**Product:** single-lever mixer tap for a washbasin, fitted in one hole

**Who and why**
- Homes, hotels and small offices that refit a washroom. They want one-hand control, a plain square look and a bright chrome appearance.
- Fitters want to hang it alone, from below, with ordinary spanners.

**Market and volume**
- 50,000 a year, middle price class. Cost matters, but a flimsy feel would lose the sale.

**Must fit**
- Basin hole 35 mm, basin 5 to 30 mm thick
- Two stop valves, G3/8, 300 mm below the basin's top and up to 100 mm to each side
- Base no larger than 60 x 60 mm
- Height above the basin at most 185 mm shut and 220 mm with the lever in any position, to pass under a shelf

**Use**
- Outlet at least 100 mm forward of the hole's centre and 75 mm above the basin's top, so that hands fit under it
- Supply 0.5 to 7.5 bar, water 5 to 70 °C
- Flow 5 to 9 L/min at 3 bar
- At most 15 N at the lever's end. The setting stays where it is left.
- Survives a 60 N pull or push at the lever's end
- 70,000 operating cycles
- Wet room, soap, limescale and bathroom cleaners
- Everything that touches the water is fit for drinking water

**Mass and service**
- At most 1.5 kg with everything needed to fit it, since metal drives cost
- Wearing parts can be changed from above, with parts that a plumbers' merchant stocks

**Who makes it**
- A mid-sized tap factory with sheet-metal work, forging, several kinds of casting, machining, plastics moulding, tube bending, brazing, polishing and plating. Its regular suppliers cover rubber, springs, fasteners, valves, hoses and packaging.

The designer's answer:

**What the brief loads and limits**

Three cases size the tap:

- **Pressure.** 7.5 bar is 0.75 MPa. When shut, it stands only in the hoses and inlets. When open, I assume that a blocked outlet puts all of it in the spout.
- **Lever.** 60 N at 84 mm from the axis is 5.0 N m on whatever the lever sits on.
- **Clamp.** The same pull tries to tip the tap back over its rear edge.

The 35 mm hole has to pass two hoses and the fixing. The 1.5 kg limit works against a tall brass column.

**Layout: a dry column with the water at the top**

A bought 35 mm ceramic cartridge mixes and shuts off. It is a stock item, and the friction of its discs holds the setting. The hoses rise inside the hollow column and enter just below it. Mixed water drops into a chamber under the cartridge and runs along a flat spout.

| Choice | Taken | Alternative | Why it loses |
|---|---|---|---|
| Body | hollow casting | forging, bored out | a 41 x 41 x 122 mm column, bored 35 mm from above for the cartridge and 34 mm from below for the hoses, still weighs about 1.0 kg without its spout |
| Cartridge | 35 mm | 40 mm | the column and base grow by 5 mm, which adds about 0.09 kg of brass and takes the tap past 1.5 kg |
| Fixing | two M6 studs | one M6 stud | it needs 3 N m for the same clamp, and the plate can turn about it into the hoses |
| Spout | webbed passage | open passage | roof stress rises from 16 to 74 MPa |

**Heights and reach**

The spout's underside is at 81.5 mm. The aerator hangs 5.5 mm lower, which leaves 76 mm. The cartridge seat is at 95 mm, the column's top at 128 mm and the lever's top at 157 mm. The outlet is 102 mm forward, since the tap can sit 0.75 mm back in its hole and 0.3 mm back on its plinth.

The mass keeps both so close to the brief. A spout 11 mm longer would add 11 x 275 = 3,000 mm³ of brass, a column 9 mm taller 9 x 356 = 3,200 mm³, and a column 45 mm long, instead of 41 mm square, about 9,100 mm³. With all three, the tap would weigh 1.61 kg. As drawn, the estimate is 883 g for the body, 150 for the lever, 51 for the plinth, 171 for the hoses, 93 for the cartridge and lock nut, 107 for the fixing and 18 for the rest, together 1,473 g.

**Keeping a flat spout stiff**

The spout is 40 x 15 mm with a 2.5 mm roof and floor. As a strip fixed at both sides, the 35 mm wide roof would see 0.75 x 35² / (2 x 2.5²) = 74 MPa. Where it runs, a central web halves the span to 16.25 mm and brings this to 16 MPa. Two 4 mm pillars tie roof to floor beside the outlet, where the web has ended. Even 74 MPa is below the roughly 120 MPa yield of the cast brass.

**Holding the cartridge**

An M37 x 1.5 lock nut at 10 N m gives 10 / (0.2 x 0.037) = 1,350 N. Water under the three seals, 9.8 mm across, lifts with 3 x 76 mm² x 0.75 = 171 N. A domed trim hides the nut. It is a sphere about the lever's pivot, so the hub keeps its clearance of about 0.8 mm as it tilts.

**A lever that clears the column**

The post leans 12.5° forward when shut and 12.5° back when fully open. The hub's lower rear edge is cut at 26°. It stays about 1.2 mm above the column at 25° of lift; uncut, it would dig in by about 6 mm. The blade is 4 mm thick. At the hub it carries 60 x 63.5 / (41 x 4² / 6) = 35 MPa. The 8 mm square socket is 10 mm deep and sees 6 x 5,040 / (8 x 10²) = 38 MPa. Both are low for die-cast zinc. Neither covers the hub's 2.5 mm roof just ahead of the socket's boss. Without help from the hub's side walls it would see 60 x 70 / (41 x 2.5² / 6) = 98 MPa over its full width, and more where the load gathers at the boss. That peak must be calculated before release, and the roof thickened if it is too high.

**Through a 35 mm hole**

The studs reach 16.4 mm from the axis and the hoses' ferrules 14.8 mm, inside the hole's 17.5 mm. The hose ports are 65 mm up, where no spanner can swing. The hoses therefore have 71 mm rigid tails, which put their 10 mm hexagons below the base.

The base seal is 45.6 mm across when fitted, wider than the 41 mm column, so a separate plinth of 50 x 50 mm carries it. Four lugs, 33.5 mm across, centre the plinth. They are 4 mm deep, less than the thinnest basin.

At 1.5 N m each nut pulls 1.5 / (0.2 x 0.006) = 1,250 N. The pair holds the tap down with about 33 N m about the rear rim, against at most 60 x 0.21 = 12.6 N m from the lever, when it is lifted and its end is pushed up and back.

**Pieces and how 50,000 a year are made**

| Piece | Material | Process | What it asks of the shape |
|---|---|---|---|
| Body | brass CC754S | gravity die casting on two sand cores and a steel core; milled, turned, ground, polished, chromed | even walls, a rib that feeds the hose bosses, run-outs behind threads |
| Plinth | zinc | die casting, chromed | draft, flat parting at the lower edge |
| Lever | zinc | die casting, one hole tapped, chromed | die opens along the post; slides for the hub's front and the screw's hole |
| Trim dome | ABS | moulding, chromed | thin wall, draft, gate on the hidden rim |
| Lock nut | brass C360 | turned from tube, flats milled | thread and bearing face in one chucking |
| Indicator cap | TPE | moulding | small ring that strips from the mould |
| Horseshoe plate | steel S355, 5 mm | pierced, blanked, zinc plated | round corners, holes well inside the edge |
| Horseshoe washer | EPDM, 1.5 mm | cut on a steel-rule die | the plate's outline |

Zinc is kept out of the water path: the plinth and the lever are outside it.

**Bought parts**

- Cartridge, and an M24 x 1 aerator rated 8 L/min at 3 bar
- Two 450 mm hoses, M10 x 1 to G3/8, rated 10 bar
- EPDM O-rings, M6 studs and long nuts, and an M5 set screw with a locking patch

The aerator socket has a 26 mm countersink, so a standard replacement with a thinner washer can screw in further and still seal.

**Assembly**

1. Drop in the cartridge, then fit the lock nut with its O-ring, the dome and the aerator.
2. Push on the lever, tighten its screw and press in the cap.
3. Put both seals on the plinth and set it on the foot. Screw in the hoses, then the studs, which would otherwise block the spanner.
4. At the basin, pass the hose nuts through one after the other. Add washer, plate and long nuts, and join the hoses to the stop valves.

**Check against the brief**

| Target | Verdict |
|---|---|
| 35 mm hole, 5 to 30 mm basin | met; at 30 mm the stud still fills the 18 mm nut, with 2 mm over |
| Stop valves | met; 385 mm of hose below the basin's top for a distance of 316 mm |
| Base 60 x 60 mm | met, 50 x 50 mm |
| Height 185 / 220 mm | met, 157 mm shut and about 189 mm fully lifted |
| Outlet 100 mm forward, 75 mm up | met, 102 and 76 mm |
| 0.5 to 7.5 bar, 5 to 70 °C | met for the body's strength; the cartridge and tightness to be tested |
| 5 to 9 L/min at 3 bar | to be tested; about 7 estimated |
| 15 N, setting stays | to be tested; rests on the cartridge |
| 60 N at the lever | met in the clamp; not yet shown in the lever's hub; the cartridge's stop is to be tested |
| 70,000 cycles | to be tested |
| Wet room and cleaners | to be tested on the plated pieces |
| Drinking water | to be tested, above all the leaded brass |
| 1.5 kg | not yet shown; about 1.47 kg estimated, too close to call before castings are weighed |
| Fitted alone, from below, ordinary spanners | not yet met; 10 and 19 mm spanners fit the nuts, but can easily overload the plate; to be tried by one fitter once that is solved |
| Service from above, stock parts | met for the cartridge and the aerator; **missed** for the hoses, since the tap must come off the basin to change one; ask merchants whether they stock the 71 mm tail |
| Middle price, no flimsy feel | not costed, quotes needed before release; feel to be judged on samples |

**Trade-offs I accept**

- The column wall is only 1.9 mm on all four sides of the machined mouth, (41 − 37.2) / 2. It is dry there.
- The plate is estimated at 260 MPa at its stud holes, against a yield of 355. It would start to yield near 2 N m a nut, so the fitting sheet must state 1.5 N m. An ordinary spanner doesn't measure that, so this point stays open: the plate must become stronger, or the nuts must limit the torque.
- The dome's rim stands on a ledge only about 0.3 mm wide.

**To do next**

The model below has neither thinner dry walls, nor a way to change a hose from above, nor a guard against overtightened nuts. The hoses, the fixing plate, the lever's hub and the missing quotes hold up its release.

1. The mass is only 0.03 kg under its limit, and walls cast 0.2 mm too thick would use that up. Weigh the first castings, and find out in casting trials how much thinner the dry walls can be.
2. Ask the buyer whether a hose may be changed with the tap off the basin, since no layout lets its nut at the stop valve be undone from above.
3. Strengthen the horseshoe plate until it stands an ordinary spanner, or choose long nuts that limit the torque.
4. Calculate the peak stress in the hub's roof at 60 N, and thicken the roof if it is too high.

design.py (build123d, millimetres) builds the pieces and their assembly, and ends with product, the parts list, where each made piece names the folder of its shop programs. Its other words: bodies: what moves as one, the first standing still; joins: how the copies of a body hold; joints: a tree, each at 0 in the pose drawn; holds_by: the pair that keeps a setting, or hand, or load; flexible: thin and springy; order: each copy with the way it comes from, and how far; show: about six seconds of the product at work; stands: false if it is held, hung or bolted down; mounted: what a wall, door or bench holds; yearly: how many are made in a year; spec: the ratings, loads, sizes and flows of such a product.

FILE: design.py
"""Single-lever basin mixer tap. The spout points along +x; heights are taken from the top of the basin."""
from math import cos, radians, sin, tan

from build123d import *


ON = (Align.CENTER, Align.CENTER, Align.MIN)
UNDER = (Align.CENTER, Align.CENTER, Align.MAX)

# Column and spout
COLUMN_L, COLUMN_W, COLUMN_R = 41, 41, 8
TOP_Z = 128
SPOUT_Z, SPOUT_H, SPOUT_W = 81.5, 15, 40
SPOUT_CORNER_X, SPOUT_TIP_X, SPOUT_CORNER_R = 111, 120.5, 3
REACH = 102  # column axis to outlet
EDGE_R, EDGE_BREAK = 0.6, 0.4
WALL, CORE_R = 2.5, 1.5  # cast wall and its inside corners

# Ceramic cartridge 35 mm with a flat base, in its own axes (lever toward -y)
CARTRIDGE_D, CARTRIDGE_SHOULDER = 35, 24
COLLAR_D, COLLAR_H = 26, 35
POST, POST_TOP, PIVOT_H = 8, 57, 30
PORT_D, PORT_CIRCLE = 7, 8.75
PEG_D, PEG_L, PEG_SIDE, PEG_BACK = 4, 3, 11.2, 6.5
LIFT, SWING = 25, 100
LEAN = LIFT / 2  # of the post toward the spout when shut

# Seat for the 35 mm cartridge, with the M37 x 1.5 thread for a lock nut tightened to 10 N m
SEAT_Z, SEAT_FLOOR, BORE_D = 95, 5.5, 35.3
PEG_HOLE_D, PEG_HOLE_DEPTH = 4.2, 3.5
NUT_THREAD_D, NUT_PITCH, NUT_THREAD_L = 37, 1.5, 6
RUN_OUT_W, MOUTH_D, MOUTH_DEPTH = 2.5, 37.2, 3
SHOULDER_Z, PIVOT_Z = SEAT_Z + CARTRIDGE_SHOULDER, SEAT_Z + PIVOT_H
RUN_OUT_Z = SHOULDER_Z - 0.5 - RUN_OUT_W
INLET_X, INLET_Y = PORT_CIRCLE * sin(radians(30)), PORT_CIRCLE * cos(radians(30))
INLETS = [(INLET_X, -INLET_Y), (INLET_X, INLET_Y)]  # hot, cold
OUTLET = (-PORT_CIRCLE, 0)
PEGS = [(-PEG_BACK, -PEG_SIDE), (-PEG_BACK, PEG_SIDE)]

# Mixed-water chamber under the seat
CHAMBER_Z, INLET_BOSS_D, RAMP = 83, 12, 4
FUNNEL_D, FUNNEL_TOP_D = 10, 6  # the outlet is cored as a cone and drilled out at the seat
WEB_FROM, WEB_TO, TIE_D, TIE_Y = 34, 90, 4, 12  # they tie the spout's roof to its floor against the pressure

# Ports for M10 x 1 tap connectors
HOSE_Z, SPOT_D, SPOT_DEPTH, PORT_SINK_D = 65, 14, 1, 10.4
HOSE_BOSS_D, HOSE_BAR_W, FEED_W = 15, 7.5, 11
HOSE_THREAD_D, HOSE_PITCH, HOSE_THREAD_L = 10, 1, 6
PORT_THREAD_L, PORT_DRILL_L = 7.5, 9
SEAL_BORE_D, SEAL_BORE_L, PILOT_D, PILOT_L = 8, 17, 7.8, 17.5

# Fixing for a 35 mm hole in a basin 5 to 30 mm thick, each nut tightened to 1.5 N m
BASIN_T = 30
STUD_D, STUD_L, STUD_X, STUD_Y, STUD_SINK_D = 6, 70, -10.3, 8.5, 6.4
STUDS = [(STUD_X, -STUD_Y), (STUD_X, STUD_Y)]
SHELF_X, SHELF_H, FOOT_OPENING_D = -4, 8, 34
HORSESHOE_D, HORSESHOE_T, HORSESHOE_HOLE_D, PAD_T = 56, 5, 6.6, 1.5
GAP_X, GAP_W, GAP_R, HORN_R = -2, 28, 6, 3
LONG_NUT_AF, LONG_NUT_L = 10, 18

# Plinth
PLINTH_LEDGE, PLINTH_H, PLINTH_R, PLINTH_DRAFT = 4.5, 6.5, 10.5, 1.5
FOOT_Z, SPIGOT_INSET, SPIGOT_H, FOOT_PLAY = 5.5, 0.6, 1.2, 0.3  # the column's milled foot stands in a recess
PLINTH_HOLE_D, PLINTH_RING_D = 33.6, 35
PLINTH_GROOVE_D, PLINTH_GROOVE_DEPTH = 35.2, 1.2  # an O-ring 35 x 1.5 hugs its inner wall and seals under the foot
SEAL_D, SEAL_CORD = 40, 2.5  # the O-ring that seals on the basin
PLINTH_RIM, SEAL_RECESS, SEAL_SEAT_D = 1.5, 2, 40.6  # it is stretched over the inner wall of its recess, and stays there
RECESS_DRAFT, RECESS_R, SEAT_DRAFT = 4, 0.3, 2
LUG_D, LUG_H, LUG_W, LUG_T = 33.5, 4, 7, 2.5  # four lugs centre the tap in the basin's 35 mm hole

# Aerator M24 x 1 male, with a short sleeve
AERATOR_D, AERATOR_PITCH, AERATOR_H, AERATOR_AF = 24, 1, 5.5, 22
AERATOR_N, AERATOR_RELIEF, AERATOR_MOUTH = 5, 22.5, 21.8
INSERT_D, INSERT_TOP, WASHER_T = 19.6, 4, 3
SOCKET_DEPTH, SOCKET_RUN_OUT_D, SOCKET_RUN_OUT_W = 6.5, 24.2, 2.5  # its socket in the spout; the run-out takes the tap's lead
SOCKET_FLOOR, SOCKET_WALL, THROAT_D = 2, 2.5, 16.5
SOCKET_SINK_D = 26  # the sleeve of a standard M24 x 1 aerator sinks into the mouth until its thin washer seals

# Lever
LEVER_Z, LEVER_TOP_Z, BLADE_T, LEVER_TIP_X = 131, 157, 4, 84
HUB_FRONT_R, CUT_X, CUT_ANGLE = 9, -3, 26
OUTER_DRAFT = 0.6
INNER_DRAFT, HUB_RIM, HUB_ROOF = 1.2, 1.2, 2.5
SOCKET, SOCKET_L, SOCKET_DRAFT = 8.05, 10, 0.5  # cored to size for the cartridge's 8 mm square post
RELIEF_D, RELIEF_L = 6, 2.5  # it cores out the metal above the post
BOSS_L, BOSS_W, BOSS_R = 14, 12.5, 2
SCREW_UP, SCREW_D, SCREW_L, SCREW_TIP_D = 4.5, 5, 10, 3.8  # square to the post, so far above the socket's mouth
RIB_W, ACCESS_D, ACCESS_L, ACCESS_DRAFT = 9.5, 5.8, 9, 1
CAP_SEAT, CAP_SEAT_D = 20.5, 7.2  # from the post to the floor of the cap's recess
CAP_D, CAP_T, CAP_STEM_D, CAP_STEM_L, CAP_BORE_D = 7, 1.2, 5.6, 4, 3.2
CAP_RING_D, CAP_RING_W = 6.1, 2  # a soft ring on the stem grips the hole

# Lock nut
NUT_BORE_D, NUT_LAND_D, NUT_LAND_H = 26.4, 33.4, 3.5
NUT_HEAD_D, NUT_AF, NUT_HEAD_H, NUT_CHAMFER = 32, 30, 3.5, 1
NUT_GROOVE_D, NUT_GROOVE_Z = 31.4, 6.7  # for an O-ring 31 x 1.5
CORD, GROOVE_W, DOME_RING_D, HOSE_RING_D = 1.5, 2, 31, 5.5

# Trim dome, a sphere about the post's pivot
DOME_R = 19.1
DOME_WALL, DOME_H, DOME_OPENING_D = 1.2, 10.5, 25.5
SKIRT_D, SKIRT_BORE_D, SKIRT_H, SKIRT_DRAFT = 36.6, 33.8, 2.7, 0.7

# Tap connector DN6, M10 x 1 to G3/8, with a long brass tail that brings its hexagon out below the plinth
TIP_D, TIP_L, TIP_BORE_D, TIP_GROOVE_D, TIP_GROOVES = 7.8, 16.5, 4.2, 5.8, (10.5, 13.5)
TAIL_D, TAIL_L, TAIL_COLLAR_D, TAIL_COLLAR_H, TAIL_AF, TAIL_HEX_H = 9, 71, 12, 3, 10, 6
BRAID_D, HOSE_BORE_D, FERRULE_D, FERRULE_L = 10, 6, 12, 14
HOSE_L, HOSE_DROP, HOSE_BEND_R, HOSE_SPLAY = 450, 250, 120, 15
SWIVEL_AF, SWIVEL_L, SWIVEL_DEPTH, SWIVEL_THREAD_D, SWIVEL_PITCH = 19, 13, 8, 16.662, 1.337  # ISO 228 G3/8
HOSE_WASHER_D, HOSE_WASHER_T = 14.8, 2


def column_plan(grow=0):
    return RectangleRounded(COLUMN_L + 2 * grow, COLUMN_W + 2 * grow, COLUMN_R + grow, mode=Mode.PRIVATE)


def spout_plan(inset=0):
    half, corner_x = SPOUT_W / 2 - inset, SPOUT_CORNER_X - inset / 2
    with BuildSketch() as plan:
        with BuildLine():
            Polyline((corner_x, -half), (0, -half), (0, half), (corner_x, half))
            ThreePointArc((corner_x, half), (SPOUT_TIP_X - inset, 0), (corner_x, -half))
        make_face()
        fillet(plan.vertices().group_by(Axis.X)[-1], SPOUT_CORNER_R)
    return plan.sketch


def sharp_edges(part):
    """The edges at which two faces meet at an angle."""
    normals = {}
    for face in part.faces():
        for edge in face.edges():
            normals.setdefault(edge, []).append(face.normal_at(edge.position_at(0.5)))
    return [edge for edge, sides in normals.items() if len(sides) == 2 and sides[0].get_angle(sides[1]) > 10]


def water_room():
    """The cored chamber under the seat and the passage along the spout."""
    back, front, seat_under = WALL - COLUMN_L / 2, COLUMN_L / 2 - WALL, SEAT_Z - SEAT_FLOOR
    floor, roof = SPOUT_Z + WALL, SPOUT_Z + SPOUT_H - WALL
    socket_x, socket_top = REACH - AERATOR_D / 2 - SOCKET_WALL, SPOUT_Z + SOCKET_DEPTH + SOCKET_FLOOR
    with BuildPart() as room:
        with BuildSketch(Plane.XZ) as side:
            Polygon((back - WALL, CHAMBER_Z), (front - RAMP, CHAMBER_Z), (front + 1, floor), (socket_x - RAMP, floor),
                    (socket_x, socket_top), (SPOUT_TIP_X, socket_top), (SPOUT_TIP_X, roof), (front + RAMP, roof),
                    (front, seat_under), (back - WALL, seat_under), align=None)
            fillet(side.vertices().filter_by_position(Axis.X, 0, REACH), WALL)
        extrude(amount=COLUMN_W, both=True)
        with BuildSketch() as plan:
            add(spout_plan(WALL))
            RectangleRounded(COLUMN_L - 2 * WALL, SPOUT_W - 2 * WALL, COLUMN_R - WALL)
            with Locations((INLET_X, 0)):  # the boss that the inlets rise through
                SlotCenterToCenter(2 * INLET_Y, INLET_BOSS_D, rotation=90, mode=Mode.SUBTRACT)
            with Locations(((WEB_FROM + WEB_TO) / 2, 0)):
                SlotCenterToCenter(WEB_TO - WEB_FROM, WALL, mode=Mode.SUBTRACT)
            with Locations((REACH, -TIE_Y), (REACH, TIE_Y)):
                Circle(TIE_D / 2, mode=Mode.SUBTRACT)
        extrude(amount=TOP_Z, mode=Mode.INTERSECT)
        fillet(sharp_edges(room.part), CORE_R)
        with Locations((*OUTLET, seat_under)):
            Cone(FUNNEL_D / 2, FUNNEL_TOP_D / 2, SEAT_FLOOR, align=ON)
    return room.part


def foot_room(bottom=FOOT_Z):
    """The dry hollow of the column, less the cross bar and rib for the hoses, the shelf for the studs and the foot's flange."""
    roof, flange = CHAMBER_Z - WALL, FOOT_Z + WALL
    with BuildPart() as room:
        with BuildSketch(Plane.XY.offset(flange)):
            add(column_plan(-WALL))
        extrude(amount=roof - flange)
        with BuildSketch(Plane.XY.offset(HOSE_Z - SPOT_DEPTH)) as bar:
            with Locations((INLET_X, 0)):
                Rectangle(HOSE_BAR_W, 2 * COLUMN_W)
            with Locations(*INLETS):
                Circle(HOSE_BOSS_D / 2)
            with Locations((INLET_X, 0)):  # the rib through which the metal feeds the bosses from the back
                Rectangle(COLUMN_L, FEED_W, align=(Align.MAX, Align.CENTER))
            fillet([corner for corner in bar.vertices() if abs(corner.Y) < COLUMN_W / 2 and corner.X > -COLUMN_L / 2], CORE_R)
        extrude(amount=roof - HOSE_Z + SPOT_DEPTH, mode=Mode.SUBTRACT)
        with BuildSketch(Plane.XZ):
            with Locations((SHELF_X, FOOT_Z)):
                RectangleRounded(COLUMN_L, 2 * SHELF_H, CORE_R, align=(Align.MAX, Align.CENTER))
        extrude(amount=COLUMN_W, both=True, mode=Mode.SUBTRACT)
        fillet([edge for edge in sharp_edges(room.part) if edge.center().Z > FOOT_Z + SHELF_H - 0.1], CORE_R)
        with BuildSketch(Plane.XY.offset(bottom)) as opening:
            Circle(FOOT_OPENING_D / 2)
            split(bisect_by=Plane.YZ.offset(SHELF_X))
            fillet(opening.vertices().group_by(Axis.X)[0], WALL)
        extrude(amount=flange - bottom)
    return room.part


def bore(points, z, d, depth):
    """Round holes in the part that is being built, up from z (down, if depth is negative)."""
    with BuildPart(mode=Mode.PRIVATE) as holes:
        with Locations(*[(x, y, z) for x, y in points]):
            Cylinder(d / 2, abs(depth), align=ON if depth > 0 else UNDER)
    add(holes.part, mode=Mode.SUBTRACT)


def countersink(points, z, d):
    """Lead-ins of 90 degrees for threads that go up from z."""
    with BuildPart(mode=Mode.PRIVATE) as cones:
        with Locations(*[(x, y, z) for x, y in points]):
            Cone(d / 2, d / 2 - 1, 1, align=ON)
    add(cones.part, mode=Mode.SUBTRACT)


def drilled(d, start, end):
    """A blind hole with the drill's point, along z of the place that is set."""
    with BuildPart(mode=Mode.PRIVATE) as hole:
        with BuildSketch(Plane.XZ):
            Polygon((0, start), (d / 2, start), (d / 2, end), (0, end + d / 2 / tan(radians(59))), align=None)
        revolve(axis=Axis.Z)
    add(hole.part, mode=Mode.SUBTRACT)


def make_body():
    with BuildPart() as body:
        with BuildSketch(Plane.XY.offset(SPOUT_Z)):
            add(spout_plan())
        extrude(amount=SPOUT_H)
        fillet(body.edges().filter_by(Plane.XY), EDGE_R)
        with BuildSketch(Plane.XY.offset(FOOT_Z)):
            add(column_plan(-SPIGOT_INSET))
        extrude(amount=SPIGOT_H)
        with BuildSketch(Plane.XY.offset(TOP_Z)):
            add(column_plan())
        extrude(amount=FOOT_Z + SPIGOT_H - TOP_Z)
        chamfer(body.edges().group_by(Axis.Z)[-1], EDGE_BREAK)
        add([water_room(), foot_room()], mode=Mode.SUBTRACT)
        # cartridge seat
        bore([(0, 0)], SEAT_Z, BORE_D, TOP_Z - SEAT_Z)
        bore([(0, 0)], TOP_Z, NUT_THREAD_D, RUN_OUT_Z - TOP_Z)
        bore([(0, 0)], TOP_Z, MOUTH_D, -MOUTH_DEPTH)
        bore([OUTLET], SEAT_Z, PORT_D, -SEAT_FLOOR)
        bore(PEGS, SEAT_Z, PEG_HOLE_D, -PEG_HOLE_DEPTH)
        # hose ports
        bore(INLETS, HOSE_Z, SPOT_D, -SPOT_DEPTH)
        bore(INLETS, HOSE_Z, HOSE_THREAD_D, PORT_THREAD_L)
        with Locations(*[(x, y, HOSE_Z) for x, y in INLETS]):  # the cones lead thread and O-rings in
            drilled(PORT_SINK_D, -SPOT_DEPTH, 0)
            drilled(HOSE_THREAD_D - HOSE_PITCH, 0, PORT_DRILL_L)
        bore(INLETS, HOSE_Z, SEAL_BORE_D, SEAL_BORE_L)
        bore(INLETS, HOSE_Z, PILOT_D, PILOT_L)
        bore(INLETS, HOSE_Z, PORT_D, SEAT_Z - HOSE_Z)
        bore(STUDS, FOOT_Z, STUD_D, SHELF_H)
        countersink(STUDS, FOOT_Z, STUD_SINK_D)
        # aerator socket
        bore([(REACH, 0)], SPOUT_Z, AERATOR_D, SOCKET_DEPTH)
        countersink([(REACH, 0)], SPOUT_Z, SOCKET_SINK_D)
        bore([(REACH, 0)], SPOUT_Z + SOCKET_DEPTH, SOCKET_RUN_OUT_D, -SOCKET_RUN_OUT_W)
        bore([(REACH, 0)], SPOUT_Z + SOCKET_DEPTH, THROAT_D, SOCKET_FLOOR)
    return body.part


def plinth_plan(inset=0):
    grow = PLINTH_LEDGE - inset
    return RectangleRounded(COLUMN_L + 2 * grow, COLUMN_W + 2 * grow, PLINTH_R - inset, mode=Mode.PRIVATE)


def plinth_lugs():
    with BuildPart() as lugs:
        with BuildSketch(Plane.XY.offset(FOOT_Z)):
            with PolarLocations(LUG_D / 2, 4):
                RectangleRounded(2 * LUG_T, LUG_W, 1)
        extrude(amount=-FOOT_Z - LUG_H, taper=SEAT_DRAFT)
        with BuildSketch(Plane.XZ):
            Polygon((LUG_D / 2, 0), (LUG_D / 2 - EDGE_R, -LUG_H), (LUG_D, -LUG_H), (LUG_D, 0), align=None)
        revolve(axis=Axis.Z, mode=Mode.SUBTRACT)
    return lugs.part


def make_plinth():
    with BuildPart() as plinth:
        with BuildSketch():
            add(plinth_plan())
        extrude(amount=PLINTH_H, taper=PLINTH_DRAFT)
        fillet(plinth.edges().group_by(Axis.Z)[-1], EDGE_R)
        with BuildSketch(Plane.XY.offset(FOOT_Z)):  # recess for the column
            add(column_plan(FOOT_PLAY - SPIGOT_INSET))
        extrude(amount=PLINTH_H - FOOT_Z, taper=-RECESS_DRAFT, mode=Mode.SUBTRACT)
        fillet(plinth.edges().filter_by_position(Axis.Z, FOOT_Z, FOOT_Z + 0.1), RECESS_R)
        with BuildSketch():  # recess for the seal, and its inner wall
            add(plinth_plan(PLINTH_RIM))
        extrude(amount=SEAL_RECESS, taper=RECESS_DRAFT, mode=Mode.SUBTRACT)
        with BuildSketch():
            Circle(SEAL_SEAT_D / 2)
        extrude(amount=SEAL_RECESS, taper=-SEAT_DRAFT)
        fillet(plinth.edges().filter_by_position(Axis.Z, SEAL_RECESS, SEAL_RECESS), RECESS_R)
        with BuildSketch(Plane.XY.offset(FOOT_Z)):
            Circle(PLINTH_HOLE_D / 2)
        extrude(amount=-FOOT_Z, taper=-RECESS_DRAFT, mode=Mode.SUBTRACT)
        add(plinth_lugs())
        with BuildSketch(Plane.XZ):  # groove for the O-ring
            with Locations((PLINTH_GROOVE_D / 2, FOOT_Z)):
                Trapezoid(GROOVE_W, PLINTH_GROOVE_DEPTH, 90 - RECESS_DRAFT, rotation=180, align=(Align.MAX, Align.MIN))
        revolve(axis=Axis.Z, mode=Mode.SUBTRACT)
    return plinth.part


POST_AXES = Plane((0, 0, PIVOT_Z), x_dir=(cos(radians(LEAN)), 0, -sin(radians(LEAN))), z_dir=(sin(radians(LEAN)), 0, cos(radians(LEAN))))
SOCKET_MOUTH = POST_AXES.offset(POST_TOP - PIVOT_H - SOCKET_L)
SCREW_AXES = Plane(SOCKET_MOUTH.from_local_coords((-POST / 2, 0, SCREW_UP)), x_dir=POST_AXES.z_dir, z_dir=-POST_AXES.x_dir)  # from the screw's tip backward


def hub_plan(inset=0, shorter=0):
    with BuildSketch() as plan:
        with Locations((shorter / 2, 0)):
            Rectangle(COLUMN_L - 2 * inset - shorter, COLUMN_W - 2 * inset)
        back, front = plan.vertices().group_by(Axis.X)
        fillet(back, COLUMN_R - inset)
        fillet(plan.vertices().group_by(Axis.X)[-1], HUB_FRONT_R - inset)
    return plan.sketch


def lever_outside():
    with BuildPart() as lever:
        with BuildSketch(Plane.XY.offset(LEVER_TOP_Z)) as blade:
            Rectangle(LEVER_TIP_X, COLUMN_W, align=(Align.MIN, Align.CENTER))
            fillet(blade.vertices().group_by(Axis.X)[-1], COLUMN_R)
        extrude(amount=-BLADE_T, taper=OUTER_DRAFT)
        fillet(lever.edges().group_by(Axis.Z)[0].sort_by(Axis.X)[1:], EDGE_R)
        with BuildSketch(Plane.XY.offset(LEVER_TOP_Z)):
            add(hub_plan())
        extrude(amount=LEVER_Z - LEVER_TOP_Z, taper=OUTER_DRAFT)
        fillet(lever.edges().group_by(Axis.Z)[-1], EDGE_R)
        split(bisect_by=Plane((CUT_X, 0, LEVER_Z), z_dir=(sin(radians(CUT_ANGLE)), 0, cos(radians(CUT_ANGLE)))))
        fillet([edge for edge in sharp_edges(lever.part) if edge.center().Z < LEVER_TOP_Z - 2 * BLADE_T], EDGE_BREAK)
    return lever.part


def lever_boss():
    """The boss round the post's socket, and the rib that carries the set screw to it."""
    height = 2 * SOCKET_L
    with BuildPart() as boss:
        with BuildSketch():
            RectangleRounded(BOSS_L, BOSS_W, BOSS_R)
        extrude(amount=height, taper=-INNER_DRAFT)
        with BuildSketch(Plane.YZ):
            with BuildLine():
                flare = RIB_W / 2 + (height - SCREW_UP) * tan(radians(INNER_DRAFT))
                flank = Polyline((-RIB_W / 2, SCREW_UP), (-flare, height), (flare, height), (RIB_W / 2, SCREW_UP))
                TangentArc(flank @ 1, flank @ 0, tangent=flank % 1)
            make_face()
        extrude(amount=-COLUMN_L)
        split(bisect_by=Plane.XY)
    return SOCKET_MOUTH * boss.part


def lever_hollow():
    """Its back wall leans with the post, along which the die opens."""
    inset, roof = HUB_RIM + (LEVER_TOP_Z - LEVER_Z) * tan(radians(OUTER_DRAFT)), LEVER_TOP_Z - HUB_ROOF
    back_rim_z = LEVER_Z + (COLUMN_L / 2 + CUT_X) * tan(radians(CUT_ANGLE))
    with BuildPart() as hollow:
        for z in (LEVER_Z, roof):
            with BuildSketch(Plane.XY.offset(z)):
                add(hub_plan(inset + (z - LEVER_Z) * tan(radians(INNER_DRAFT)), (z - back_rim_z) * tan(radians(LEAN))))
        loft(ruled=True)
        fillet(hollow.edges().group_by(Axis.Z)[-1], 1)
        add(lever_boss(), mode=Mode.SUBTRACT)
        fillet([edge for edge in sharp_edges(hollow.part) if edge.center().Z > roof - 0.1], 0.5)
    return hollow.part


def lever_socket():
    """The square socket for the post, whose top bears on the ledge round the relief."""
    with BuildPart() as socket:
        with BuildSketch():
            Rectangle(SOCKET, SOCKET)
        extrude(amount=-SOCKET_L, taper=-SOCKET_DRAFT)
        with BuildSketch():
            Circle(RELIEF_D / 2)
        extrude(amount=RELIEF_L, taper=RECESS_DRAFT)
        fillet(socket.edges().group_by(Axis.Z)[-1], EDGE_R)
    return SOCKET_MOUTH.offset(SOCKET_L) * socket.part

def lever_access():
    """The cap's recess and the way in for the set screw."""
    with BuildPart() as access:
        with BuildSketch():
            Circle(CAP_SEAT_D / 2)
        extrude(amount=2 * CAP_T, taper=-RECESS_DRAFT)
        with BuildSketch():
            Circle(ACCESS_D / 2)
        extrude(amount=-ACCESS_L, taper=ACCESS_DRAFT)
    return SCREW_AXES.offset(CAP_SEAT) * access.part


def make_lever():
    with BuildPart() as lever:
        add(lever_outside())
        add([lever_hollow(), lever_socket(), lever_access()], mode=Mode.SUBTRACT)
        with Locations(SCREW_AXES):  # M5
            Cylinder(SCREW_D / 2, CAP_SEAT, align=ON, mode=Mode.SUBTRACT)
    return lever.part

def make_cap():
    stem = CAP_STEM_D / 2
    with BuildPart() as cap:
        with BuildSketch(Plane.XZ) as half:
            Polygon((0, 0), (CAP_BORE_D / 2 - 0.1, 0), (CAP_BORE_D / 2, -CAP_STEM_L), (stem - 0.2, -CAP_STEM_L),
                    (CAP_RING_D / 2, CAP_RING_W / 2 - CAP_STEM_L), (stem, CAP_RING_W - CAP_STEM_L), (stem, 0),
                    (CAP_D / 2, 0), (CAP_D / 2 - 0.1, CAP_T), (0, CAP_T), align=None)
            fillet(half.vertices().group_by(Axis.Y)[-1].sort_by(Axis.X)[-1], EDGE_R)
            fillet(half.vertices().filter_by_position(Axis.Y, 0, 0).sort_by(Axis.X)[1], EDGE_BREAK)
        revolve(axis=Axis.Z)
    return cap.part


def make_lock_nut():
    land_top = NUT_THREAD_L + NUT_LAND_H
    with BuildPart() as nut:
        Cylinder(NUT_THREAD_D / 2, NUT_THREAD_L, align=ON)
        chamfer(nut.edges().filter_by(GeomType.CIRCLE), NUT_CHAMFER)
        Cylinder(NUT_LAND_D / 2, land_top, align=ON)
        with BuildSketch(Plane.XY.offset(NUT_GROOVE_Z)):
            Circle(NUT_THREAD_D / 2)
            Circle(NUT_GROOVE_D / 2, mode=Mode.SUBTRACT)
        extrude(amount=GROOVE_W, mode=Mode.SUBTRACT)
        with BuildSketch(Plane.XY.offset(land_top)):  # for a 30 mm spanner
            RegularPolygon(NUT_AF / 2, 6, major_radius=False)
            Circle(NUT_HEAD_D / 2, mode=Mode.INTERSECT)
        extrude(amount=NUT_HEAD_H)
        Hole(NUT_BORE_D / 2)
    return nut.part


def make_dome():
    """z = 0 is the rim that stands on the column."""
    draft, skirt, inside = tan(radians(SKIRT_DRAFT)), SKIRT_D / 2, SKIRT_BORE_D / 2
    with BuildPart() as dome:
        with BuildSketch(Plane.XZ):
            with Locations((0, PIVOT_Z - TOP_Z)):
                Circle(DOME_R)
            Rectangle(DOME_R, DOME_H, align=Align.MIN, mode=Mode.INTERSECT)
            Polygon((0, 0), (0, -SKIRT_H), (skirt - SKIRT_H * draft, -SKIRT_H), (skirt, 0), align=None)
            with BuildSketch(mode=Mode.SUBTRACT):
                with Locations((0, PIVOT_Z - TOP_Z)):
                    Circle(DOME_R - DOME_WALL)
                Polygon((0, DOME_H), (0, -DOME_H), (inside + DOME_H * draft, -DOME_H), (inside - DOME_H * draft, DOME_H), align=None, mode=Mode.INTERSECT)
                Rectangle(DOME_OPENING_D, 2 * DOME_R)
        revolve(axis=Axis.Z)
        chamfer(dome.edges().group_by(Axis.Z)[0].sort_by(SortBy.LENGTH)[0], EDGE_BREAK)  # lead-in for the O-ring
    return dome.part


def horseshoe_plan():
    with BuildSketch() as plan:
        Circle(HORSESHOE_D / 2)
        with Locations((GAP_X, 0)):  # the gap for the hoses
            RectangleRounded(HORSESHOE_D, GAP_W, GAP_R, align=(Align.MIN, Align.CENTER), mode=Mode.SUBTRACT)
        fillet(plan.vertices().group_by(Axis.X)[-1], HORN_R)
        with Locations(*STUDS):
            Circle(HORSESHOE_HOLE_D / 2, mode=Mode.SUBTRACT)
    return plan.sketch


def make_horseshoe_plate():
    with BuildPart() as plate:
        extrude(horseshoe_plan(), amount=HORSESHOE_T)
    return plate.part


def make_horseshoe_washer():
    with BuildPart() as washer:
        extrude(horseshoe_plan(), amount=PAD_T)
    return washer.part


# Bought parts

def make_cartridge_body():
    with BuildPart() as body:
        Cylinder(CARTRIDGE_D / 2, CARTRIDGE_SHOULDER, align=ON)
        with BuildSketch(Plane.XY.offset(0.3 * CARTRIDGE_SHOULDER)):  # the band where the base is clipped to the housing
            Circle(CARTRIDGE_D / 2)
            Circle(CARTRIDGE_D / 2 - 0.8, mode=Mode.SUBTRACT)
        extrude(amount=1.2, mode=Mode.SUBTRACT)
        Cylinder(COLLAR_D / 2, COLLAR_H, align=ON)
        chamfer(body.edges().group_by(Axis.Z)[-1], 0.6)
        with Locations((0, 0, COLLAR_H)):  # the carrier's seat
            Cylinder(COLLAR_D / 2 - 1.8, 18, mode=Mode.SUBTRACT)
        with PolarLocations(PORT_CIRCLE, 3, start_angle=90):
            Cylinder(PORT_D / 2, 8, mode=Mode.SUBTRACT)
            Cylinder(PORT_D / 2 + 1.5, 4, mode=Mode.SUBTRACT)
        with Locations((-PEG_SIDE, PEG_BACK), (PEG_SIDE, PEG_BACK)):
            Cylinder(PEG_D / 2, PEG_L, align=UNDER)
    return body.part


def make_cartridge_seals():
    with BuildPart() as seals:
        with BuildSketch(Plane.XY.offset(-0.8)):  # they stand out of the underside, to be pressed on the seat
            with PolarLocations(PORT_CIRCLE, 3, start_angle=90):
                Circle(PORT_D / 2 + 1.42)
                Circle(PORT_D / 2, mode=Mode.SUBTRACT)
        extrude(amount=2.75)
    return seals.part


def make_cartridge_carrier():
    with BuildPart() as carrier:
        with Locations((0, 0, COLLAR_H - 0.3)):
            Cylinder(COLLAR_D / 2 - 1.9, 8.6, align=UNDER)
            Box(POST + 0.2, 1.25 * POST + 1, 20, mode=Mode.SUBTRACT)  # the slot in which the post tilts
        with Locations(Location((0, 0, PIVOT_H), (0, 90, 0))):
            Cylinder(1.55, COLLAR_D - 6, mode=Mode.SUBTRACT)
    return carrier.part


def make_cartridge_post():
    with BuildPart() as post:
        with Locations((0, 0, POST_TOP)):
            Box(POST, POST, POST_TOP - PIVOT_H + 2.5, align=UNDER)
        chamfer(post.edges().group_by(Axis.Z)[-1], 0.7)
        with Locations(Location((0, 0, PIVOT_H), (0, 90, 0))):
            Cylinder(1.5, COLLAR_D - 6.4)  # the pin on which it tilts
    return post.part


def make_aerator_sleeve():
    with BuildPart() as sleeve:
        Cylinder(AERATOR_D / 2, AERATOR_H, align=UNDER)
        fillet(sleeve.edges().group_by(Axis.Z)[0], 0.5)
        Cylinder(AERATOR_RELIEF / 2, 1, align=ON)
        with Locations((0, 0, 1)):
            Cylinder(AERATOR_D / 2, AERATOR_N - 1, align=ON)
        chamfer(sleeve.edges().group_by(Axis.Z)[-1], 0.4)
        with Locations((0, 0, 1 - AERATOR_H)):  # the insert's bore, with a lip below that holds it
            Cylinder(INSERT_D / 2 + 0.05, AERATOR_H + AERATOR_N, align=ON, mode=Mode.SUBTRACT)
        Hole(INSERT_D / 2 - 0.7)
        with Locations((0, 0, INSERT_TOP)):
            Cylinder(AERATOR_MOUTH / 2, AERATOR_N, align=ON, mode=Mode.SUBTRACT)
        with Locations((0, 0, -1.5)), GridLocations(1, AERATOR_AF + 10, 1, 2):  # two flats for a spanner
            Box(AERATOR_D, 10, AERATOR_H, align=UNDER, mode=Mode.SUBTRACT)
    return sleeve.part


def make_aerator_insert():
    with BuildPart() as insert:
        with Locations((0, 0, 1 - AERATOR_H)):
            Cylinder(INSERT_D / 2, AERATOR_H - 1 + INSERT_TOP, align=ON)
            Cylinder(INSERT_D / 2 - 0.8, 0.7, align=UNDER)
        with BuildSketch(Plane.XY.offset(-AERATOR_H)):
            with Locations(*[p for p in HexLocations(1.15, 15, 15).local_locations if p.position.length < INSERT_D / 2 - 2.2]):
                RegularPolygon(0.85, 6, major_radius=False)
        extrude(amount=AERATOR_H + INSERT_TOP, mode=Mode.SUBTRACT)
        with Locations((0, 0, INSERT_TOP)):  # the dished inlet
            Hole(INSERT_D / 2 - 1.6, 1)
    return insert.part


def make_aerator_washer():
    with BuildPart() as washer:
        Cylinder(AERATOR_MOUTH / 2 - 0.1, WASHER_T, align=ON)
        Hole(INSERT_D / 2 - 1.6)
    return washer.part


def hose_path():
    """In the plane YZ, from the tail's hexagon down to the swivel nut; z = 0 is the shoulder of the tip."""
    splay = radians(HOSE_SPLAY)
    with BuildLine(Plane.YZ) as path:
        Line((0, -TAIL_L - TAIL_HEX_H), (0, -HOSE_DROP))
        JernArc((0, -HOSE_DROP), (0, -1), HOSE_BEND_R, HOSE_SPLAY)
        PolarLine((HOSE_BEND_R * (1 - cos(splay)), -HOSE_DROP - HOSE_BEND_R * sin(splay)), HOSE_L - HOSE_DROP - HOSE_BEND_R * splay - SWIVEL_L, HOSE_SPLAY - 90)
    return path.wire()


HOSE_END = Plane(hose_path() @ 1, x_dir=(1, 0, 0), z_dir=hose_path() % 1)
HOSE_WASHER_SEAT = HOSE_END.offset(SWIVEL_L - SWIVEL_DEPTH - HOSE_WASHER_T)


def make_hose():
    with BuildPart() as hose:
        with BuildSketch(Plane.XY.offset(-TAIL_L - TAIL_HEX_H)):
            Circle(BRAID_D / 2)
            Circle(HOSE_BORE_D / 2, mode=Mode.SUBTRACT)
        sweep(path=hose_path())
        with BuildSketch(Plane.XY.offset(-TAIL_L - TAIL_HEX_H), HOSE_END.offset(-FERRULE_L).reverse()):  # swaged ferrules
            Circle(FERRULE_D / 2)
            Circle(HOSE_BORE_D / 2, mode=Mode.SUBTRACT)
        extrude(amount=-FERRULE_L)
        with BuildSketch(Plane.XY.offset(-TAIL_L)):  # for a 10 mm open spanner
            RegularPolygon(TAIL_AF / 2, 6, major_radius=False)
        extrude(amount=-TAIL_HEX_H)
        Cylinder(TAIL_D / 2, TAIL_L, align=UNDER)
        Cylinder(TAIL_COLLAR_D / 2, TAIL_COLLAR_H, align=UNDER)
        Cylinder(HOSE_BORE_D / 2, TAIL_L + TAIL_HEX_H, align=UNDER, mode=Mode.SUBTRACT)
        Cylinder(HOSE_THREAD_D / 2, HOSE_THREAD_L, align=ON)  # the tip, M10 x 1
        Cylinder(TIP_D / 2, TIP_L, align=ON)
        with BuildSketch(*[Plane.XY.offset(z) for z in TIP_GROOVES]):
            Circle(TIP_D)
            Circle(TIP_GROOVE_D / 2, mode=Mode.SUBTRACT)
        extrude(amount=GROOVE_W, mode=Mode.SUBTRACT)
        Hole(TIP_BORE_D / 2, TIP_L)
        with BuildSketch(HOSE_END):  # the swivel nut, G3/8
            RegularPolygon(SWIVEL_AF / 2, 6, major_radius=False)
            Circle(HOSE_BORE_D / 2, mode=Mode.SUBTRACT)
        extrude(amount=SWIVEL_L)
        with BuildSketch(HOSE_END.offset(SWIVEL_L)):
            Circle(SWIVEL_THREAD_D / 2)
        extrude(amount=-SWIVEL_DEPTH, mode=Mode.SUBTRACT)
        with BuildSketch(HOSE_WASHER_SEAT):
            Circle(HOSE_WASHER_D / 2)
        extrude(amount=HOSE_WASHER_T, mode=Mode.SUBTRACT)
    return hose.part


def make_hose_washer():
    with BuildPart() as washer:
        Cylinder(HOSE_WASHER_D / 2 + 0.1, HOSE_WASHER_T, align=ON)
        Hole(HOSE_BORE_D / 2 + 1.5)
    return washer.part


def make_o_ring(d, cord=CORD):
    with BuildPart() as ring:
        Torus((d + cord) / 2, cord / 2)
    return ring.part


def make_set_screw():
    with BuildPart() as screw:
        Cylinder(SCREW_D / 2, SCREW_L, align=UNDER)
        chamfer(screw.edges().group_by(Axis.Z)[0], (SCREW_D - SCREW_TIP_D) / 2)
        with BuildSketch():
            RegularPolygon(1.25, 6, major_radius=False)
        extrude(amount=-3.9, mode=Mode.SUBTRACT)
    return screw.part


def make_stud():
    with BuildPart() as stud:
        Cylinder(STUD_D / 2, STUD_L, align=UNDER)
        chamfer(stud.edges().filter_by(GeomType.CIRCLE), 0.6)
        with Locations((0, 0, -STUD_L)):  # screwdriver slot
            Box(STUD_D, 1, 4, mode=Mode.SUBTRACT)
    return stud.part


def make_long_nut():
    with BuildPart() as nut:
        with BuildSketch():
            RegularPolygon(LONG_NUT_AF / 2, 6, major_radius=False)
            Circle(STUD_D / 2, mode=Mode.SUBTRACT)
        extrude(amount=-LONG_NUT_L)
    return nut.part


def above_basin(x=0, y=0, z=0, turn=(0, 0, 0)):
    return Location((x, y, BASIN_Z + z), turn)


BASIN_Z = -HOSE_Z - make_hose().bounding_box().min.Z
PLATE_Z = -BASIN_T - PAD_T - HORSESHOE_T
CARTRIDGE_AT = above_basin(z=SEAT_Z, turn=(0, 0, 90))
POST_AT = above_basin() * POST_AXES.location * Location((0, 0, -PIVOT_H), (0, 0, 90))
HOSES_AT = [above_basin(x, y, HOSE_Z, (0, 0, 180 * (y < 0))) for x, y in INLETS]

if __name__ == "__main__":
    hose, hose_washer, hose_ring = make_hose(), make_hose_washer(), make_o_ring(HOSE_RING_D)
    stud, long_nut = make_stud(), make_long_nut()
    assembly = Compound(children=[
        above_basin() * make_body(),  # Body-1
        above_basin() * make_plinth(),  # Plinth-1
        above_basin(z=FOOT_Z - PLINTH_GROOVE_DEPTH / 2) * make_o_ring(PLINTH_RING_D),  # Plinth O-ring-1
        above_basin(z=SEAL_RECESS - SEAL_CORD / 2) * make_o_ring(SEAL_D, SEAL_CORD),  # Base seal-1
        CARTRIDGE_AT * make_cartridge_body(),  # Cartridge body-1
        CARTRIDGE_AT * make_cartridge_seals(),  # Cartridge seals-1
        CARTRIDGE_AT * make_cartridge_carrier(),  # Cartridge carrier-1
        POST_AT * make_cartridge_post(),  # Cartridge post-1
        above_basin(z=SHOULDER_Z) * make_lock_nut(),  # Lock nut-1
        above_basin(z=SHOULDER_Z + NUT_GROOVE_Z + GROOVE_W / 2) * make_o_ring(DOME_RING_D),  # Dome O-ring-1
        above_basin(z=TOP_Z) * make_dome(),  # Trim dome-1
        above_basin() * make_lever(),  # Lever-1
        above_basin() * SCREW_AXES.offset(SCREW_L).location * make_set_screw(),  # Set screw, thread lock-1
        above_basin() * SCREW_AXES.offset(CAP_SEAT).location * make_cap(),  # Indicator cap-1
        above_basin(REACH, 0, SPOUT_Z) * make_aerator_sleeve(),  # Aerator sleeve-1
        above_basin(REACH, 0, SPOUT_Z) * make_aerator_insert(),  # Aerator insert-1
        above_basin(REACH, 0, SPOUT_Z + INSERT_TOP) * make_aerator_washer(),  # Aerator washer-1
        *[at * hose for at in HOSES_AT],  # Hose
        *[at * HOSE_WASHER_SEAT.location * hose_washer for at in HOSES_AT],  # Hose washer
        *[at * Location((0, 0, z + GROOVE_W / 2)) * hose_ring for at in HOSES_AT for z in TIP_GROOVES],  # Hose O-ring
        *[above_basin(x, y, FOOT_Z + SHELF_H) * stud for x, y in STUDS],  # Stud
        above_basin(z=PLATE_Z + HORSESHOE_T) * make_horseshoe_washer(),  # Horseshoe washer-1
        above_basin(z=PLATE_Z) * make_horseshoe_plate(),  # Horseshoe plate-1
        *[above_basin(x, y, PLATE_Z) * long_nut for x, y in STUDS],  # Long nut
    ])


def thread(male, d, pitch, start, end):
    return {"male": male, "d": d, "pitch": pitch, "from": list(start), "to": list(end)}


CARTRIDGE = "mixer ceramic cartridge 35 mm, post 8 square"
AERATOR = "short tap aerator M24x1 male, 8 L/min at 3 bar, chrome"
HOSE = "braided tap connector hose DN6, M10x1 with long tail to G3/8, 450 mm, EPDM in stainless braid, 10 bar"
UP, DOWN, BEHIND = [0, 0, 1], [0, 0, -1], list(SCREW_AXES.z_dir)
SUPPLIES = [list((at * HOSE_END.offset(-FERRULE_L).location).position) for at in HOSES_AT]

product = {
    "name": "Single-lever basin mixer tap",
    "yearly": 50000,
    "pieces": {
        "Body": {"folder": "body", "material": "brass CC754S", "finish": "chrome", "threads": [
            thread(False, NUT_THREAD_D, NUT_PITCH, (0, 0, RUN_OUT_Z + RUN_OUT_W), (0, 0, TOP_Z - MOUTH_DEPTH))]},
        "Plinth": {"folder": "plinth", "material": "zinc", "finish": "chrome"},
        "Lever": {"folder": "lever", "material": "zinc", "finish": "chrome"},
        "Trim dome": {"folder": "dome", "material": "ABS", "finish": "chrome"},
        "Lock nut": {"folder": "lock_nut", "material": "brass C360", "finish": "brass", "threads": [
            thread(True, NUT_THREAD_D, NUT_PITCH, (0, 0, 0), (0, 0, NUT_THREAD_L))]},
        "Indicator cap": {"folder": "cap", "material": "TPE", "finish": "grey plastic"},
        "Horseshoe washer": {"folder": "horseshoe_washer", "material": "rubber EPDM", "finish": "black rubber"},
        "Horseshoe plate": {"folder": "horseshoe_plate", "material": "structural steel S355", "finish": "zinc steel"},
        "Cartridge body": {"bought": CARTRIDGE, "material": "pom", "finish": "white plastic", "grams": 35},
        "Cartridge seals": {"bought": CARTRIDGE, "material": "rubber", "finish": "black rubber", "grams": 0.7, "flexible": True},
        "Cartridge carrier": {"bought": CARTRIDGE, "material": "pom", "finish": "grey plastic", "grams": 4.5},
        "Cartridge post": {"bought": CARTRIDGE, "material": "brass", "finish": "brass", "grams": 12.1},
        "Aerator sleeve": {"bought": AERATOR, "material": "brass", "finish": "chrome", "grams": 11, "threads": [
            thread(True, AERATOR_D, AERATOR_PITCH, (0, 0, 1), (0, 0, AERATOR_N))]},
        "Aerator insert": {"bought": AERATOR, "material": "pom", "finish": "grey plastic", "grams": 2},
        "Aerator washer": {"bought": AERATOR, "material": "rubber EPDM", "finish": "black rubber", "grams": 0.3},
        "Hose": {"bought": HOSE, "material": "stainless steel 304", "finish": "stainless steel", "grams": 85, "threads": [
            thread(True, HOSE_THREAD_D, HOSE_PITCH, (0, 0, 0), (0, 0, HOSE_THREAD_L)),
            thread(False, SWIVEL_THREAD_D, SWIVEL_PITCH, HOSE_END.offset(SWIVEL_L - SWIVEL_DEPTH).origin, HOSE_END.offset(SWIVEL_L).origin)]},
        "Hose washer": {"bought": HOSE, "material": "rubber EPDM", "finish": "black rubber", "grams": 0.5},
        "Hose O-ring": {"bought": "ORING 5.5x1.5", "material": "rubber EPDM"},
        "Dome O-ring": {"bought": "ORING 31x1.5", "material": "rubber EPDM"},
        "Plinth O-ring": {"bought": "ORING 35x1.5", "material": "rubber EPDM"},
        "Base seal": {"bought": "ORING 40x2.5", "material": "rubber EPDM"},
        # ordered with a locking patch to DIN 267-28
        "Set screw, thread lock": {"bought": "ISO4026 M5x10", "material": "stainless steel 304", "finish": "stainless steel"},
        "Stud": {"bought": "slotted tap fixing stud M6x70, stainless", "material": "stainless steel 304", "finish": "stainless steel", "grams": 12, "threads": [
            thread(True, STUD_D, 1, (0, 0, -SHELF_H), (0, 0, 0)), thread(True, STUD_D, 1, (0, 0, -STUD_L), (0, 0, -SHELF_H - 5))]},
        "Long nut": {"bought": "long hexagon nut DIN 6334 M6x18, brass", "material": "brass", "finish": "brass", "grams": 9, "threads": [
            thread(False, STUD_D, 1, (0, 0, -LONG_NUT_L), (0, 0, 0))]},
    },
    "bodies": {"frame": ["Body-1"], "carrier": ["Cartridge carrier-1"], "lever": ["Cartridge post-1", "Lever-1", "Set screw, thread lock-1", "Indicator cap-1"]},
    "joins": [["Indicator cap-1", "Lever-1", "press"], ["Trim dome-1", "Dome O-ring-1", "press"], ["Plinth O-ring-1", "Plinth-1", "press"],
              ["Base seal-1", "Plinth-1", "press"], ["Hose washer-1", "Hose-1", "press"], ["Hose washer-2", "Hose-2", "press"]],
    "joints": [
        {"name": "swing", "type": "hinge", "on": "frame", "moves": "carrier", "at": [0, 0, BASIN_Z + PIVOT_Z], "axis": UP,
         "range": [-SWING / 2, SWING / 2], "holds_by": ["Cartridge carrier-1", "Cartridge body-1"]},
        {"name": "lift", "type": "hinge", "on": "carrier", "moves": "lever", "at": [0, 0, BASIN_Z + PIVOT_Z], "axis": [0, -1, 0],
         "range": [0, LIFT], "holds_by": ["Cartridge post-1", "Cartridge carrier-1"]},
    ],
    "order": [
        {"put": ["Body-1"]},
        {"put": ["Cartridge body-1", "Cartridge seals-1", "Cartridge carrier-1", "Cartridge post-1"], "from": UP, "travel": 45},
        {"group": "lock nut", "steps": [{"put": ["Lock nut-1"]}, {"put": ["Dome O-ring-1"], "from": UP, "travel": 12}]},
        {"put": ["@lock nut"], "from": UP, "travel": 40},
        {"put": ["Trim dome-1"], "from": UP, "travel": 35},
        {"put": ["Aerator sleeve-1", "Aerator insert-1", "Aerator washer-1"], "from": DOWN, "travel": 15},
        {"put": ["Lever-1"], "from": list(POST_AXES.z_dir), "travel": 30},
        {"put": ["Set screw, thread lock-1"], "from": BEHIND, "travel": 30},
        {"put": ["Indicator cap-1"], "from": BEHIND, "travel": 10},
        {"group": "plinth", "steps": [{"put": ["Plinth-1"]}, {"put": ["Plinth O-ring-1"], "from": UP, "travel": 5}, {"put": ["Base seal-1"], "from": DOWN, "travel": 10}]},
        {"put": ["@plinth"], "from": DOWN, "travel": 15},
        # The hoses go in before the studs, which leaves the spanner its swing; at the basin their nuts pass the hole one after the other
        {"group": "hot hose", "steps": [{"put": ["Hose-1", "Hose washer-1"]}, {"put": ["Hose O-ring-1", "Hose O-ring-2"], "from": UP, "travel": 10}]},
        {"put": ["@hot hose"], "from": DOWN, "travel": 100},
        {"group": "cold hose", "steps": [{"put": ["Hose-2", "Hose washer-2"]}, {"put": ["Hose O-ring-3", "Hose O-ring-4"], "from": UP, "travel": 10}]},
        {"put": ["@cold hose"], "from": DOWN, "travel": 100},
        {"put": ["Stud-1", "Stud-2"], "from": DOWN, "travel": 20},
        {"put": ["Horseshoe washer-1"], "path": [[0, 0, -30], [-50, 0, 0]]},
        {"put": ["Horseshoe plate-1"], "path": [[0, 0, -30], [-50, 0, 0]]},
        {"put": ["Long nut-1", "Long nut-2"], "from": DOWN, "travel": 30},
    ],
    "show": [
        {"move": {"lift": LIFT}, "seconds": 1.2},
        {"move": {"swing": -SWING / 2}, "seconds": 1.2},
        {"move": {"swing": SWING / 2}, "seconds": 1.8},
        {"move": {"swing": 0}, "seconds": 1},
        {"move": {"lift": 0}, "seconds": 1},
    ],
    "stands": False,
    "mounted": ["Plinth-1", "Base seal-1", "Horseshoe washer-1"],

    "spec": {
        "celsius": [5, 70],
        "grams": 1500,
        "mates": [["Hose-1", "G3/8"], ["Hose-2", "G3/8"]],
        "loads": [{"in": "Body-1", "bar": 7.5}, {"joint": "lift", "newtons": 60}],
        "flows": [{"of": "water", "bar": 7.5, "in": supply, "out": [REACH, 0, BASIN_Z + SPOUT_Z + SOCKET_DEPTH + 1],
                   "open": {"lift": LIFT}, "shut": {"lift": 0}, "bore": 4} for supply in SUPPLIES],
    },
}
